Fitters and turners among our customers need to measure hubs, flanges and bores that lie too far behind an edge for ordinary jaws.
We want a hand-held long jaw caliper with fine adjustment, to fill the 300 mm place in our series.

1. Volume: 1,500 a year.
2. Outside sizes from 0 to 300 mm, at least 130 mm in from the edge of the work, with a positive stop at both ends of travel.
3. Bores from 12 mm diameter upwards, gauged at least 8 mm in from the mouth.
4. Direct reading to 0.05 mm and to 1/128 inch, without a battery. Error no more than 0.1 mm anywhere in the range, with the jaws closed by a light finger force of 2 N.
5. Fine adjustment by one thumb over at least 4 mm, able to set a single 0.05 mm step.
6. The moving jaw must not tip on its guide when 8 N acts at the jaw tips, in either direction.
7. It slides with no more than 20 N from the thumb, and stays where it is left when held upright. Locked by fingers alone, it holds 40 N along the scale.
8. Daily use among coolant mist, cast iron dust and wet hands, with an occasional wipe of oil. The measuring faces must resist wear on steel and iron.
9. Mass no more than 0.7 kg.
10. At any opening it must lie in a drawer tray of 460 x 200 x 12 mm.
11. A small precision machine shop will make it. It will not buy blanking dies for this volume, and it cannot mark steel that has been hardened.

**Design reasoning**

**What the long jaws ask for**

Reach causes most of the trouble. I make the jaws 150 mm long, so 8 N at a tip puts 8 x 150 = 1,200 N·mm on the slider, which tries to lift one end of it off the beam. The same force bends the beam. Strength hardly matters; seating and stiffness do.

**Reading in dust and coolant**

Without a battery the choice is a dial or a vernier. A dial needs a rack along the beam, and iron dust would settle in its teeth. A vernier has no gears. On the metric side 20 divisions span 39 mm, so each falls 0.05 mm short of two millimetres. On the inch side 8 divisions span 15/16 inch and read 1/128 inch against sixteenths. The verniers lie on 30 degree bevels whose edges stand about 0.27 mm above the scale, which keeps parallax small.

**Keeping the jaw seated**

The beam's lower edge is the reference. A C-shaped slider runs on it, pulled up by a sprung gib between its top rail and the beam's upper edge. A stiff gib strip set by screws would lose its preload with a few hundredths of wear. I use a bowed phosphor bronze leaf, 1.2 mm thick, on screws 38 mm apart. It has a rate of 64 N/mm, and the screws press its bow from 1.13 to 0.4 mm, giving 46 N. Wear of 0.02 mm changes that by 1.3 N.

The slider is 69 mm long and bears on a pad at each end of its lower rail. The gib resists tipping with 46 x 34.5 = 1,590 N·mm, against the 1,200 needed. A 45 mm slider would give only 46 x 22.5 = 1,035 and would tip.

**Beam width against weight**

The beam is 18 mm wide and 4.97 mm thick. Fully open, it springs by 159² x 301 / (200,000 x 2,280) = 0.017 mm for each newton at the tips; the jaws bring that to about 0.02 mm. A 25 mm beam would be some 2.7 times as stiff, but adds 7 x 4.97 x 410 mm³, or 110 g, and with the wider slider and carriage takes the tool past 0.7 kg. I keep 18 mm and accept that the user must measure with a light touch.

The beam is 410 mm long over the fixed jaw. At full opening this keeps the middle of the fine-feed carriage, where it clamps, on the beam by at least 4 mm.

**Jaws and nibs**

Both jaws are 18.5 mm wide. From 114 mm down they narrow in a scoop to 6 mm, so the closed pair measures 12 mm across just behind the nibs instead of 37. The last 10 mm of each jaw is a nib with a 5 mm radius on its back. Closed, the pair is a 10 mm gauge. At exactly 10.00 mm it would go under size with the first wear, so each nib has 0.005 mm more, and the closed pair is lapped to between 10.00 and 10.02 mm. While the tool is new, a bore can read up to 0.02 mm small.

A bore is 10 mm larger than the opening of the jaws. Left to the user, that sum would sometimes be forgotten, and in inches it is an awkward 0.394. So both scales carry a second row of figures for bores. The metric row reads 10 mm more than the first. On the inch side 10 mm is no whole number of 128ths, so the slider has a second inch vernier, 35.4 mm past the first, and its row reads one inch less. The inch scale runs to 14 1/2 inches to serve it at full opening. The figures are 1.5 mm high, those for outside sizes beside the long lines and those for bores beyond their ends. They are engraved with the lines; the model shows the lines only.

Beam and slider are stainless 420, hardened throughout to about 53 HRC and ground. Guides and measuring faces stay bare, as plating would spoil their size.

**Scales and the hardening furnace**

The shop can only engrave soft steel, and the steel grows when hardened. Lines cut in the beam beforehand would move by an estimated 0.15 to 0.3 mm over the range, more than the whole error allowed. So the main scales are cut in a separate strip of stainless 430, 0.5 mm thick, which is never hardened. It lies in epoxy in a 0.6 mm recess, 0.05 mm below two 2 mm lands. The slider's lips ride on the lands and do not rub the scale. The strip is 0.5 mm short at each end, so it can be pushed to the vernier's zero before the epoxy cures.

The verniers are at most 39 mm long, and all three lie within 59 mm. They stay on the slider and are cut 0.075 % short to allow for growth (the model shows them after hardening, at full length), which should leave about 0.01 mm of error, or 0.015 mm at the far end of the bore vernier.

**The last few hundredths**

A thumb roller on the beam would have to overcome about 14 N of slider drag (2 x 46 x 0.15) by friction on the same oily edge. At that coefficient it needs over 90 N of pressure. Instead a short carriage clamps to the beam, and a nut trapped in it drives an M3 x 0.5 stud fixed in the slider. One 0.05 mm step is 36 degrees of the nut; an M4 x 0.7 thread would give 26. Travel is 5 mm, from slider against carriage to the stud's head against the nut.

The nut is 9.5 mm in diameter, just inside the 10 mm body, so the tool lies flat. It stands 1.95 mm below the carriage for the thumb.

**Locking without moving the jaw**

Slider and carriage each have an M4 knurled screw that presses the gib onto the beam. It pushes the same way as the spring, so the seated slider stays seated. With 0.15 N·m from the fingers the screw gives 0.15 / (0.2 x 0.004) = 188 N. Two rubbing faces at 0.15 then hold 56 N.

**Two ends of travel**

Closing ends when the measuring faces meet. For opening, a stop that caught the carriage would send the slider's blow through the stud, and its position would shift with the fine feed. So a low screw head on the beam's back meets the slider itself at 301 mm. The carriage has a groove that clears the head.

**Making 1,500 a year without blanking dies**

- Beam and slider are laser-cut from plate, milled, tapped while soft, hardened in gas and ground. The beam's inside corner has a 0.8 mm radius relief for the wheel. The slider's channel has run-out grooves beside the pads and a window wide enough for the neck of a T-shaped cutter and wheel.
- The carriage is milled from toughened 42CrMo4 bar, which needs no hardening afterwards, and is blackened.
- Both gibs are cut from bronze strip and bent.
- Lock screws and nut are turned from stainless 303. The stud is headed and threaded from 304 rod.
- Two M3 set screws and the M3 wafer head stop screw are bought.

**Order of assembly**

1. Lap the measuring faces and nibs of a beam and slider as a pair, then wash them.
2. Press the strip into slow epoxy with a bar that rests on the lands.
3. Feed the slider on from the tail, push in its gib and set the two gib screws. Close the jaws, bring the strip to zero and let it cure.
4. Hook the carriage gib round its rail and feed the carriage on.
5. Hold the nut in its slot and run the stud through it into the slider, with threadlocker in the slider's hole.
6. Fit the lock screws and stop screw, oil the slide and check against gauge blocks.

**Check against the brief**

1. Volume: not shown yet. Blanks are cut by laser or from bar, so no blanking die is bought, but the hours to grind and lap 1,500 pairs a year have to be worked out against the shop's machines. The carriage gib and the stud's head need small forming tools.
2. Range and reach: met, 0 to 301 mm with a stop at each end, 150 mm reach.
3. Bores: met; the closed nibs measure 10 mm and enter 10 mm.
4. Reading: met; bores have their own row of figures on both scales and their own inch vernier. Error of 0.1 mm: to be tested; springing takes about 0.04 mm of it at 2 N, fully open, and in a bore new nibs take up to 0.02 mm. Any unevenness of the beam's lower edge counts up to 150 / 46 = 3.3 times at the tips, as the slider's two pads are 46 mm apart, so a straightness tolerance for that edge must be worked out before release.
5. Fine adjustment: met, 5 mm at 0.5 mm a turn; a 0.05 mm step takes 36 degrees once the lost motion is taken up.
6. Tipping at 8 N: met by calculation, with about a quarter in hand.
7. Sliding force: to be tested, estimated at 13 to 17 N; the same friction should hold the slider upright. Lock: 56 N by calculation, to be tested.
8. Environment and wear: to be tested. The blackened carriage depends on its oil more than the stainless pieces do.
9. Mass: met, 0.60 kg.
10. Tray: met. It is 418.5 mm long at worst, with the carriage 8.5 mm past the tail, about 182 mm across with a lock screw one turn open, and 10 mm thick.
11. Shop limits: met; all lines are cut in soft steel.

Weak spots I accept:
- At 8 N, fully open, the jaws spring by about 0.17 mm.
- The fine feed has lost motion: 0.08 mm of nut float plus thread play, an estimated 0.28 turn and up to 0.38 with the loosest parts.
- The 0.03 mm of side play has no margin, so each beam is ground to suit its slider. Even so, a nib can stand about 0.03 x 150 / 18 = 0.25 mm aside.

design.py (build123d, millimetres) builds the pieces and their assembly, and ends with product, the parts list, where each made piece names the folder of its shop programs. Its other words: bodies: what moves as one, the first standing still; joins: how the copies of a body hold; joints: a tree, each at 0 in the pose drawn; after: joints that move first; holds_by: the pair that keeps a setting, or hand, or load; flexible: thin and springy; stops: copies that meet at the end of a range; couples: gears, screws, belts and cables; order: each copy with the way it comes from, and how far; show: about six seconds of the product at work; stands: false if it is held, hung or bolted down; comes_out: pulls right out; yearly: how many are made in a year; spec: the ratings, loads, sizes and flows of such a product.

FILE: design.py
"""Long-jaw vernier caliper with fine feed: range 300 mm, jaws 150 mm, reading 0.05 mm and 1/128 inch."""
from math import cos, degrees, radians, tan

from build123d import *


# Beam, slider and carriage have y = 0 on the beam's lower (reference) edge and z = 0 in the middle of their thickness.
RANGE, OPENING = 300, 26
INCH = 25.4

# Beam and jaws. Beam and slider are hardened throughout and ground; guides, measuring faces and nibs stay bare.
LENGTH, BEAM_W = 410, 18
CHANNEL_T, PLAY = 5, 0.03  # the beam is ground to suit its slider
BEAM_T = CHANNEL_T - PLAY
LAND = 2
SUNK = 0.05  # the scale lies so far below the lands
JAW_L, JAW_W = 150, 18.5
SCOOP_AT, NECK_W = 114, 6
NIB_L, GAUGE = 10, 10  # the closed nibs are a 10 mm inside gauge
NIB_R = (GAUGE + 0.01) / 2  # on the plus side, to allow for wear
RELIEF_R = 0.8  # run-out for the grinding wheel
TAIL = LENGTH - JAW_W

STRIP_T, GLUE_LINE, STRIP_SHIFT, STRIP_PLAY = 0.5, 0.05, 0.5, 0.1
STRIP_L, STRIP_W = LENGTH - 2 * STRIP_SHIFT, BEAM_W - 2 * (LAND + STRIP_PLAY)
RECESS = SUNK + STRIP_T + GLUE_LINE

# Graduations: (first line, pitch, number of divisions, line lengths by every how many divisions)
# The figures, one row for outside sizes and one for bores, are engraved with the lines and not drawn
ZERO = 8
LINE_W = 0.15
MM_SCALE = (ZERO, 1, 340, {10: 5, 5: 4, 1: 3})
INCH_SCALE = (ZERO, INCH / 16, 232, {16: 5, 4: 4, 1: 3})
MM_VERNIER = (ZERO, 39 / 20, 20, {2: 3, 1: 2})
INCH_VERNIER = (ZERO, INCH * 15 / 128, 8, {4: 3, 1: 2})
BORE_VERNIER = (ZERO + GAUGE + INCH, *INCH_VERNIER[1:])  # an inch further on, clear of the first; its figures read an inch less

# Section of slider and carriage
RAIL = 6
BODY_T, GIB_ROOM, LEAF_ROOM = 10, 2, 1.6
TOP, BOTTOM = BEAM_W + RAIL, -10
ROOF, CARRIAGE_ROOF = BEAM_W + GIB_ROOM, BEAM_W + LEAF_ROOM

# Slider
SLIDER_L, LIP, LIP_EDGE, BEVEL = 69, 2.3, 0.2, 30
LIP_Z = CHANNEL_T / 2 + LIP_EDGE
LIP_RUN = (BODY_T / 2 - LIP_Z) / tan(radians(BEVEL))
RAMP_FOOT = RAIL + (BODY_T - BEAM_T) / 2 / tan(radians(BEVEL))
LUG_ROOT, LUG_FOOT, LUG_R = 13, 9, 2
ROOT_R = 1.6  # cutter's radius at the root of the jaw
PAD_L, PAD_RELIEF, T_CUTTER_R = 14, 0.4, 8  # the lower rail bears on two pads
RUN_OUT_W = 0.6  # grooves beside the pads, for the grinding wheel
SERRATION = (SLIDER_L - LUG_FOOT, 1.2, 6, {1: 6})  # on the thumb lug, laid out like a graduation
SERRATION_W, SERRATION_RUN_OUT = 0.8, 1
SERRATION_FROM = (SERRATION_RUN_OUT - RAIL, BODY_T / 2 + SERRATION_RUN_OUT * tan(radians(BEVEL)))

# Carriage and fine feed
CARRIAGE_L, CARRIAGE_LIP, GAP = 25, 1.5, 3
CARRIAGE_CHANNEL_T = BEAM_T + 0.08  # milled, and looser than the slider's
NUT_SLOT, NUT_ROOF = 11, -2
NUT_D, NUT_L, NUT_CHAMFER = 9.5, NUT_SLOT - 0.08, 0.4  # the nut is faced to this end float
NUT_RELIEF_D, NUT_RELIEF_L = 3.1, 1.5  # clears the end of the stud's thread
FLUTES, FLUTE_D, FLUTE_DEPTH = 12, 2.5, 0.45
FLUTE_AT = (NUT_D + FLUTE_D) / 2 - FLUTE_DEPTH
FEED_Y, FEED_D, FEED_PITCH = -7.2, 3, 0.5
FEED_TRAVEL, STUD_IN = 5, 6
STUD_HEAD_D, STUD_HEAD_L, STUD_SLOT_W, STUD_SLOT_DEPTH = 3.6, 2, 1, 0.9
STUD_HOLE, STUD_HEAD_HOLE = 3.5, 4
STUD_L = STUD_IN + FEED_TRAVEL + (CARRIAGE_L + NUT_L) / 2
STUD_THREAD = STUD_L - 2 * FEED_PITCH
STUD_TAPPED, STUD_DRILLED = STUD_IN + 1, STUD_IN + 2.5

# Lock screws
LOCK_D, LOCK_PITCH, LOCK_L = 4, 0.7, 7
KNURL_DEPTH = 0.3  # the head is knurled and drawn plain
HEAD_D, HEAD_H, HEAD_CHAMFER, CROWN = 10, 4.7, 0.4, 0.5
UNDERCUT_D, UNDERCUT_L, TIP_CHAMFER = 3, 1.5, 0.5

# Slider gib: a leaf of 64 N/mm. Two screws press its free bow of 1.13 down to 0.4, which gives 46 N at 400 MPa
# and keeps both pads on the beam up to 11 N at the nibs
GIB_L, GIB_W, GIB_T, GIB_FREE_R = 44, 4.6, 1.2, 160
GIB_SCREW_D, GIB_SCREW_PITCH, GIB_SCREW_L, GIB_SCREW_SPAN = 3, 0.5, 4, 38
GIB_SET = 0.4  # travel left under each screw, a third of a turn after it touches the gib
GIB_R = (GIB_SCREW_SPAN / 2) ** 2 / (2 * GIB_SET)
GIB_ANGLE = degrees(GIB_L / GIB_R)
GIB_HOLE, DOG_D, DOG_L, FLAT_TIP = 2.1, 2, 1, 2.3
GIB_SCREW_TOP = BEAM_W + (GIB_SCREW_SPAN + FLAT_TIP) ** 2 / (8 * GIB_R) + GIB_T + GIB_SCREW_L

# Carriage gib: a hooked leaf
LEAF_T, LEAF_PAD, LEAF_RISE = 0.5, 4, 7.5
LEAF_PRELOAD = 2  # degrees that the arms are bent further than they sit
HOOK_R, HOOK_L, HOOK_NOTCH, HOOK_PLAY = 1, 1.5, 1, 0.15
HOOK_X = CARRIAGE_L / 2 - HOOK_NOTCH + HOOK_PLAY
LEAF_ARM = (HOOK_X - LEAF_PAD / 2) / cos(radians(LEAF_RISE))

# End stop: the screw's low head passes through a groove in the carriage and stops the slider itself
STOP_D, STOP_PITCH, STOP_L, STOP_HEAD_D, STOP_HEAD_H = 3, 0.5, 3, 5, 0.8
STOP_GROOVE_W, STOP_GROOVE_DEPTH = 6, 1
FULL_OPEN = RANGE + 1
STOP_X = FULL_OPEN + SLIDER_L + STOP_HEAD_D / 2

DOWN = (Align.CENTER, Align.CENTER, Align.MAX)
UP = (Align.CENTER, Align.CENTER, Align.MIN)


def lines(scale):
    """Place and length of each line of a graduation."""
    first, pitch, divisions, lengths = scale
    return [(first + i * pitch, next(size for every, size in lengths.items() if i % every == 0)) for i in range(divisions + 1)]


def vee_grooves(scale, width, y, z, way, slope=0):
    """Right-angled grooves that start at y, z and run across the beam, rising by slope."""
    vee = Plane.XZ * Polygon((0, -width / 2), (width, width / 2), (-width, width / 2), align=None, mode=Mode.PRIVATE).face()
    return [Solid.extrude(Pos(x, y, z) * vee, (0, way * size, size * tan(radians(slope)))) for x, size in lines(scale)]


def jaw(side, root):
    """A jaw whose measuring face is x = 0 and whose back lies toward side."""
    with BuildPart() as part:
        with BuildSketch():
            with BuildLine():
                edge = Polyline((side * JAW_W, -SCOOP_AT), (side * JAW_W, -root), (0, -root), (0, NIB_L - JAW_L), (side * NECK_W, NIB_L - JAW_L))
                TangentArc(edge @ 1, edge @ 0, tangent=(0, 1))
            make_face()
        extrude(amount=BEAM_T / 2, both=True)
        with BuildSketch(Plane.XZ.offset(JAW_L - NIB_L)):
            Circle(NIB_R)
            with Locations((side * NIB_R, 0)):
                Rectangle(2 * NIB_R, BEAM_T, mode=Mode.INTERSECT)
        extrude(amount=NIB_L)
    return part.part


def make_beam():
    fixed_jaw = jaw(-1, 0)
    with BuildPart() as beam:
        with Locations((-JAW_W, 0)):
            Box(LENGTH, BEAM_W, BEAM_T, align=(Align.MIN, Align.MIN, Align.CENTER))
        add(fixed_jaw)
        Cylinder(RELIEF_R, BEAM_T, mode=Mode.SUBTRACT)
        with Locations((LENGTH / 2 - JAW_W, BEAM_W / 2, BEAM_T / 2)):  # the scale lies between two lands
            Box(LENGTH, BEAM_W - 2 * LAND, RECESS, align=DOWN, mode=Mode.SUBTRACT)
        with Locations((STOP_X, BEAM_W / 2)):  # stop screw
            Hole(STOP_D / 2)
    return beam.part


def make_scale_strip():
    """x = 0 is the fixed jaw's measuring face, y = 0 the centre line and z = 0 the underside."""
    grooves = vee_grooves(MM_SCALE, LINE_W, -STRIP_W / 2, STRIP_T, 1) + vee_grooves(INCH_SCALE, LINE_W, STRIP_W / 2, STRIP_T, -1)
    with BuildPart() as strip:
        with Locations((LENGTH / 2 - JAW_W, 0)):
            Box(STRIP_L, STRIP_W, STRIP_T, align=UP)
        add(grooves, mode=Mode.SUBTRACT)
    return strip.part


def make_slider():
    moving_jaw = jaw(1, RAMP_FOOT)
    grooves = [*vee_grooves(MM_VERNIER, LINE_W, LIP, LIP_Z, -1, BEVEL), *vee_grooves(INCH_VERNIER, LINE_W, BEAM_W - LIP, LIP_Z, 1, BEVEL),
               *vee_grooves(BORE_VERNIER, LINE_W, BEAM_W - LIP, LIP_Z, 1, BEVEL),
               *vee_grooves(SERRATION, SERRATION_W, *SERRATION_FROM, -1, -BEVEL)]
    with BuildPart() as slider:
        with BuildSketch() as outline:
            Polygon((0, TOP), (0, -RAMP_FOOT), (JAW_W, -RAMP_FOOT), (JAW_W, -RAIL), (SLIDER_L - LUG_ROOT, -RAIL),
                    (SLIDER_L - LUG_FOOT, BOTTOM), (SLIDER_L, BOTTOM), (SLIDER_L, TOP), align=None)
            fillet(outline.vertices().group_by(Axis.Y)[1], LUG_R)
            fillet(outline.vertices().sort_by_distance((JAW_W, -RAIL))[0], ROOT_R)
        extrude(amount=BODY_T / 2, both=True)
        add(moving_jaw)
        with BuildSketch(Plane.YZ):
            with Locations((ROOF / 2, 0)):  # channel
                Rectangle(ROOF, CHANNEL_T)
            with Locations((BEAM_W / 2, BODY_T / 4)):  # window
                Rectangle(BEAM_W - 2 * LIP, BODY_T / 2)
            Polygon((LIP, LIP_Z), (BEAM_W - LIP, LIP_Z), (BEAM_W - LIP + LIP_RUN, BODY_T / 2), (LIP - LIP_RUN, BODY_T / 2), align=None)
        extrude(amount=SLIDER_L, mode=Mode.SUBTRACT)
        with BuildSketch(Plane.YZ):  # ramps down to the jaw and the thumb lug
            Polygon((-RAMP_FOOT, BEAM_T / 2), (-RAIL, BODY_T / 2), (-RAMP_FOOT, BODY_T / 2), align=None)
            mirror(about=Plane.XZ)
        extrude(amount=SLIDER_L, mode=Mode.SUBTRACT)
        with BuildSketch():  # relief between the pads
            with Locations((SLIDER_L / 2, T_CUTTER_R - PAD_RELIEF)):
                SlotCenterToCenter(SLIDER_L - 2 * PAD_L, 2 * T_CUTTER_R)
        extrude(amount=CHANNEL_T / 2, both=True, mode=Mode.SUBTRACT)
        with Locations(*[(SLIDER_L / 2, 0, side * (CHANNEL_T - RUN_OUT_W) / 2) for side in (-1, 1)]):
            Box(SLIDER_L, 2 * PAD_RELIEF, RUN_OUT_W, mode=Mode.SUBTRACT)
        with Locations(Plane((SLIDER_L / 2, TOP, 0), x_dir=(1, 0, 0), z_dir=(0, 1, 0))):
            Hole(LOCK_D / 2, RAIL)
            with GridLocations(GIB_SCREW_SPAN, 0, 2, 1):
                Hole(GIB_SCREW_D / 2, RAIL)
        with Locations(Plane((SLIDER_L, FEED_Y, 0), z_dir=(1, 0, 0))):  # feed stud
            Hole(FEED_D / 2, STUD_TAPPED)
            Hole((FEED_D - FEED_PITCH) / 2, STUD_DRILLED)
        add(grooves, mode=Mode.SUBTRACT)
    return slider.part


def make_carriage():
    with BuildPart() as carriage:
        with Locations((0, (TOP + BOTTOM) / 2)):
            Box(CARRIAGE_L, TOP - BOTTOM, BODY_T)
        with Locations((0, BEAM_W / 2)):  # window
            Box(CARRIAGE_L, BEAM_W - 2 * CARRIAGE_LIP, BODY_T / 2, align=UP, mode=Mode.SUBTRACT)
        with BuildSketch():  # channel; it runs up both ends of the top rail for the gib's hooks
            with Locations((0, TOP / 2)):
                Rectangle(CARRIAGE_L, TOP)
            with Locations((0, CARRIAGE_ROOF + RAIL)):
                RectangleRounded(CARRIAGE_L - 2 * HOOK_NOTCH, 2 * RAIL, HOOK_R, mode=Mode.SUBTRACT)
        extrude(amount=CARRIAGE_CHANNEL_T / 2, both=True, mode=Mode.SUBTRACT)
        with Locations((0, (NUT_ROOF + BOTTOM) / 2)):
            Box(NUT_SLOT, NUT_ROOF - BOTTOM, BODY_T, mode=Mode.SUBTRACT)
        with Locations((0, BEAM_W / 2, -CARRIAGE_CHANNEL_T / 2)):  # groove for the stop screw's head
            Box(CARRIAGE_L, STOP_GROOVE_W, STOP_GROOVE_DEPTH, align=DOWN, mode=Mode.SUBTRACT)
        with Locations(Plane((0, TOP, 0), z_dir=(0, 1, 0))):
            Hole(LOCK_D / 2, RAIL)
        for side, d in (-1, STUD_HOLE), (1, STUD_HEAD_HOLE):
            with Locations(Plane((side * CARRIAGE_L / 2, FEED_Y, 0), z_dir=(side, 0, 0))):
                Hole(d / 2, CARRIAGE_L / 2)
    return carriage.part


def make_slider_gib():
    # Its middle bears on the beam; its fitted curve is drawn as one arc
    with BuildPart() as gib:
        with BuildSketch():
            with BuildLine():
                CenterArc((0, GIB_R), GIB_R, -90 - GIB_ANGLE / 2, GIB_ANGLE)
                offset(amount=GIB_T, side=Side.LEFT)
            make_face()
        extrude(amount=GIB_W / 2, both=True)
        with Locations(Plane.XZ), Locations((-GIB_SCREW_SPAN / 2, 0)):
            Hole(GIB_HOLE / 2)
    return gib.part


def make_carriage_gib():
    # Its middle bears on the beam and its ends hook round the top rail
    corner = LEAF_T + (HOOK_X - LEAF_PAD / 2) * tan(radians(LEAF_RISE))
    half = [(LEAF_PAD / 2, LEAF_T), (HOOK_X, corner), (HOOK_X, corner + HOOK_R + HOOK_L)]
    with BuildPart() as gib:
        with BuildSketch():
            with BuildLine():
                FilletPolyline(*[(-x, y) for x, y in half[::-1]], *half, radius=HOOK_R)
                offset(amount=LEAF_T, side=Side.RIGHT)
            make_face()
        extrude(amount=GIB_W / 2, both=True)
    return gib.part


def make_lock_screw():
    """The tip is z = 0."""
    r, head, top = LOCK_D / 2, HEAD_D / 2, LOCK_L + HEAD_H
    with BuildPart() as screw:
        with BuildSketch(Plane.XZ):
            with BuildLine():
                edge = Polyline((0, top + CROWN), (0, 0), (r - TIP_CHAMFER, 0), (r, TIP_CHAMFER), (r, LOCK_L - UNDERCUT_L),
                                (UNDERCUT_D / 2, LOCK_L - UNDERCUT_L), (UNDERCUT_D / 2, LOCK_L), (head - HEAD_CHAMFER, LOCK_L),
                                (head, LOCK_L + HEAD_CHAMFER), (head, top - HEAD_CHAMFER), (head - HEAD_CHAMFER, top))
                TangentArc(edge @ 0, edge @ 1, tangent=(1, 0))
            make_face()
        revolve()
    return screw.part


def make_feed_nut():
    with BuildPart() as nut:
        Cylinder(NUT_D / 2, NUT_L)
        chamfer(nut.edges().filter_by(GeomType.CIRCLE), NUT_CHAMFER)
        Hole(FEED_D / 2)
        with Locations(*nut.faces().filter_by(Plane.XY)):
            Hole(NUT_RELIEF_D / 2, NUT_RELIEF_L)
        with PolarLocations(FLUTE_AT, FLUTES):  # grip for the thumb
            Hole(FLUTE_D / 2)
    return nut.part


def make_feed_stud():
    """The tip is z = 0. The head ends the fine feed's travel against the nut."""
    with BuildPart() as stud:
        Cylinder(FEED_D / 2, STUD_L, align=UP)
        with Locations((0, 0, STUD_L + STUD_HEAD_L)):
            Cylinder(STUD_HEAD_D / 2, STUD_HEAD_L, align=DOWN)
            Box(STUD_HEAD_D, STUD_SLOT_W, STUD_SLOT_DEPTH, align=DOWN, mode=Mode.SUBTRACT)
    return stud.part


def make_gib_screw(dog):
    """Socket set screw, M3 x 5 with dog point (ISO 4028) or M3 x 4 with flat point (ISO 4026); its top is z = 0."""
    with BuildPart() as screw:
        Cylinder(GIB_SCREW_D / 2, GIB_SCREW_L, align=DOWN)
        chamfer(screw.edges().sort_by(Axis.Z)[0], (GIB_SCREW_D - FLAT_TIP) / 2)
        if dog:
            Cylinder(DOG_D / 2, GIB_SCREW_L + DOG_L, align=DOWN)
        with BuildSketch():
            RegularPolygon(0.75, 6, major_radius=False)
        extrude(amount=-2, mode=Mode.SUBTRACT)
    return screw.part


def make_stop_screw():
    """Wafer head screw M3 x 3, cross recess."""
    with BuildPart() as screw:
        Cylinder(STOP_HEAD_D / 2, STOP_HEAD_H, align=UP)
        Cylinder(STOP_D / 2, STOP_L, align=DOWN)
        with Locations((0, 0, STOP_HEAD_H)):
            for turn in 0, 90:
                Box(2.4, 0.5, 1.2, rotation=(0, 0, turn), align=DOWN, mode=Mode.SUBTRACT)
    return screw.part


MID = BODY_T / 2
SLIDER_X = OPENING + SLIDER_L / 2
CARRIAGE_X = OPENING + SLIDER_L + GAP + CARRIAGE_L / 2
ALONG_X, ALONG_Y = Rot(0, 90, 0), Rot(-90, 0, 0)

if __name__ == "__main__":
    lock_screw = make_lock_screw()
    assembly = Compound(children=[
        Pos(0, 0, MID) * make_beam(),  # Beam-1
        Pos(0, BEAM_W / 2, MID + BEAM_T / 2 - SUNK - STRIP_T) * make_scale_strip(),  # Scale strip-1
        Pos(OPENING, 0, MID) * make_slider(),  # Slider-1
        Pos(SLIDER_X, BEAM_W, MID) * make_slider_gib(),  # Slider gib-1
        Pos(SLIDER_X - GIB_SCREW_SPAN / 2, GIB_SCREW_TOP, MID) * ALONG_Y * make_gib_screw(dog=True),  # Gib locating screw-1
        Pos(SLIDER_X + GIB_SCREW_SPAN / 2, GIB_SCREW_TOP, MID) * ALONG_Y * make_gib_screw(dog=False),  # Gib pressure screw-1
        Pos(SLIDER_X, BEAM_W + GIB_T, MID) * ALONG_Y * lock_screw,  # Lock screw-1
        Pos(CARRIAGE_X, 0, MID) * make_carriage(),  # Carriage-1
        Pos(CARRIAGE_X, BEAM_W, MID) * make_carriage_gib(),  # Carriage gib-1
        Pos(CARRIAGE_X, BEAM_W + LEAF_T + LOCK_PITCH, MID) * ALONG_Y * lock_screw,  # Lock screw-2
        Pos(CARRIAGE_X, FEED_Y, MID) * ALONG_X * make_feed_nut(),  # Feed nut-1
        Pos(OPENING + SLIDER_L - STUD_IN, FEED_Y, MID) * ALONG_X * make_feed_stud(),  # Feed stud-1
        Pos(STOP_X, BEAM_W / 2, MID - BEAM_T / 2) * Rot(180, 0, 0) * make_stop_screw(),  # Stop screw-1
    ])


def thread(male, d, pitch, start, end):
    return {"male": male, "d": d, "pitch": pitch, "from": start, "to": end}


FEED_TURN = 360 / FEED_PITCH  # degrees of the nut to a millimetre
FEEDING = {"slider lock": 180, "carriage lock": -360}  # slider loose, carriage clamped
product = {
    "name": "Long-jaw vernier caliper with fine feed",
    "yearly": 1500,
    "pieces": {
        "Beam": {"folder": "beam", "material": "stainless steel 420", "finish": "satin stainless steel"},
        "Scale strip": {"folder": "scale_strip", "material": "stainless steel 430", "finish": "satin chrome"},
        "Slider": {"folder": "slider", "material": "stainless steel 420", "finish": "satin stainless steel",
                   "threads": [thread(False, LOCK_D, LOCK_PITCH, [SLIDER_L / 2, TOP, 0], [SLIDER_L / 2, ROOF, 0]),
                               thread(False, FEED_D, FEED_PITCH, [SLIDER_L, FEED_Y, 0], [SLIDER_L - STUD_TAPPED, FEED_Y, 0])]},
        "Carriage": {"folder": "carriage", "material": "alloy steel 42CrMo4", "finish": "blackened steel",
                     "threads": [thread(False, LOCK_D, LOCK_PITCH, [0, TOP, 0], [0, CARRIAGE_ROOF, 0])]},
        "Slider gib": {"folder": "slider_gib", "material": "phosphor bronze", "finish": "phosphor bronze"},
        "Carriage gib": {"folder": "carriage_gib", "material": "phosphor bronze", "finish": "phosphor bronze", "flexible": True},
        "Lock screw": {"folder": "lock_screw", "material": "stainless steel 303", "finish": "stainless steel",
                       "threads": [thread(True, LOCK_D, LOCK_PITCH, [0, 0, 0], [0, 0, LOCK_L - UNDERCUT_L])]},
        "Feed nut": {"folder": "feed_nut", "material": "stainless steel 303", "finish": "stainless steel",
                     "threads": [thread(False, FEED_D, FEED_PITCH, [0, 0, NUT_RELIEF_L - NUT_L / 2], [0, 0, NUT_L / 2 - NUT_RELIEF_L])]},
        "Feed stud": {"folder": "feed_stud", "material": "stainless steel 304", "finish": "stainless steel",
                      "threads": [thread(True, FEED_D, FEED_PITCH, [0, 0, 0], [0, 0, STUD_THREAD])]},
        "Gib locating screw": {"bought": "set screw with dog point ISO 4028 M3 x 5", "material": "stainless steel 304", "finish": "stainless steel", "grams": 0.2,
                               "threads": [thread(True, GIB_SCREW_D, GIB_SCREW_PITCH, [0, 0, 0], [0, 0, -GIB_SCREW_L])]},
        "Gib pressure screw": {"bought": "ISO4026 M3x4", "finish": "stainless steel"},
        "Stop screw": {"bought": "wafer head screw M3 x 3, head 5 x 0.8", "material": "stainless steel 304", "finish": "stainless steel", "grams": 0.3,
                       "threads": [thread(True, STOP_D, STOP_PITCH, [0, 0, 0], [0, 0, -STOP_L])]},
    },
    "bodies": {
        "beam": ["Beam-1", "Scale strip-1", "Stop screw-1"],
        "carriage": ["Carriage-1", "Carriage gib-1"],
        "slider": ["Slider-1", "Slider gib-1", "Gib locating screw-1", "Gib pressure screw-1", "Feed stud-1"],
        "nut": ["Feed nut-1"],
        "slider screw": ["Lock screw-1"],
        "carriage screw": ["Lock screw-2"],
    },

    "joins": [["Scale strip-1", "Beam-1", "glue"], ["Feed stud-1", "Slider-1", "glue"], ["Gib locating screw-1", "Slider-1", "glue"],
              ["Gib pressure screw-1", "Slider-1", "glue"], ["Stop screw-1", "Beam-1", "glue"]],

    # Slider and carriage both run on the beam; the slider's travel is counted from the carriage
    # Each is held by its gib's friction, and clamped by its lock screw through that gib; only the gib is named
    "joints": [
        {"name": "open", "type": "slide", "on": "beam", "moves": "carriage", "at": [CARRIAGE_X, BEAM_W / 2, MID], "axis": [1, 0, 0],
         "range": [-OPENING, FULL_OPEN - OPENING], "after": {"slider lock": 180}, "holds_by": ["Carriage gib-1", "Beam-1"]},
        {"name": "fine feed", "type": "slide", "on": "carriage", "moves": "slider", "at": [SLIDER_X, BEAM_W / 2, MID], "axis": [1, 0, 0],
         "range": [GAP - FEED_TRAVEL, GAP], "after": FEEDING, "holds_by": ["Slider gib-1", "Beam-1"]},
        {"name": "feed nut", "type": "hinge", "on": "carriage", "moves": "nut", "at": [CARRIAGE_X, FEED_Y, MID], "axis": [-1, 0, 0],
         "range": [(GAP - FEED_TRAVEL) * FEED_TURN, GAP * FEED_TURN], "after": FEEDING},
        {"name": "slider lock", "type": "screw", "on": "slider", "moves": "slider screw", "at": [SLIDER_X, TOP, MID], "axis": [0, 1, 0],
         "pitch": LOCK_PITCH, "range": [0, 2880], "comes_out": True},
        {"name": "carriage lock", "type": "screw", "on": "carriage", "moves": "carriage screw", "at": [CARRIAGE_X, TOP, MID], "axis": [0, 1, 0],
         "pitch": LOCK_PITCH, "range": [-360, 2880], "comes_out": True},
    ],
    "couples": [{"follows": "fine feed", "drive": "feed nut", "ratio": 1 / FEED_TURN, "between": ["Feed stud-1", "Feed nut-1"]}],
    "stops": [
        {"joint": "open", "at": -OPENING, "between": ["Slider-1", "Beam-1"]},
        {"joint": "open", "at": FULL_OPEN - OPENING, "between": ["Slider-1", "Stop screw-1"]},
        {"joint": "fine feed", "at": GAP, "between": ["Slider-1", "Carriage-1"]},
        {"joint": "fine feed", "at": GAP - FEED_TRAVEL, "between": ["Feed stud-1", "Feed nut-1"]},
        {"joint": "slider lock", "at": 0, "between": ["Lock screw-1", "Slider gib-1"]},
        {"joint": "carriage lock", "at": -360, "between": ["Lock screw-2", "Carriage gib-1"]},
    ],
    "order": [
        {"put": ["Beam-1"]},  # its jaw has been lapped with its slider's, as a pair
        {"put": ["Scale strip-1"], "from": [0, 0, 1], "travel": 10},  # pressed to its depth in slow epoxy, by a bar that rests on the lands
        {"put": ["Slider-1"], "from": [1, 0, 0], "travel": TAIL},
        {"put": ["Slider gib-1"], "from": [1, 0, 0], "travel": SLIDER_L},  # pushed in along the beam; its bow keeps it under the rail
        {"put": ["Gib locating screw-1", "Gib pressure screw-1"], "from": [0, 1, 0], "travel": 10},
        # The drag is set, the jaws are shut, and the strip is pushed to the vernier's zero and left to cure.
        {"group": "carriage", "steps": [
            {"put": ["Carriage-1"]},
            {"put": ["Carriage gib-1"], "path": [[0, -BEAM_W / 2, 0], [0, 0, BODY_T]]}]},
        {"put": ["@carriage"], "from": [1, 0, 0], "travel": RANGE},
        {"put": ["Feed nut-1"], "from": [0, -1, 0], "travel": 15},
        {"put": ["Feed stud-1"], "from": [1, 0, 0], "travel": 40},
        {"put": ["Lock screw-1", "Lock screw-2"], "from": [0, 1, 0], "travel": 10},
        {"put": ["Stop screw-1"], "from": [0, 0, -1], "travel": 10},
    ],
    "show": [
        {"move": {"slider lock": 360}, "seconds": 0.6},
        {"move": {"open": -OPENING}, "seconds": 0.7},
        {"move": {"open": 180}, "seconds": 1.8},
        {"move": {"carriage lock": -360}, "seconds": 0.6},
        {"move": {"feed nut": -1440}, "seconds": 1.8},
        {"move": {"slider lock": 0}, "seconds": 0.6},
    ],
    "stands": False,  # held in the hand
    "spec": {"size": [LENGTH, 181, BODY_T], "grams": 600,
             "work": [{"drive": "feed nut", "by": "finger", "out": "fine feed", "travel": FEED_TRAVEL, "newtons": 10}],
             "loads": [{"on": "Slider-1", "newtons": 10, "way": [1, 0, 0], "at": [OPENING, NIB_L - JAW_L, MID]},
                       {"joint": "slider lock", "newton_metres": 0.4}, {"joint": "carriage lock", "newton_metres": 0.4}]},
}
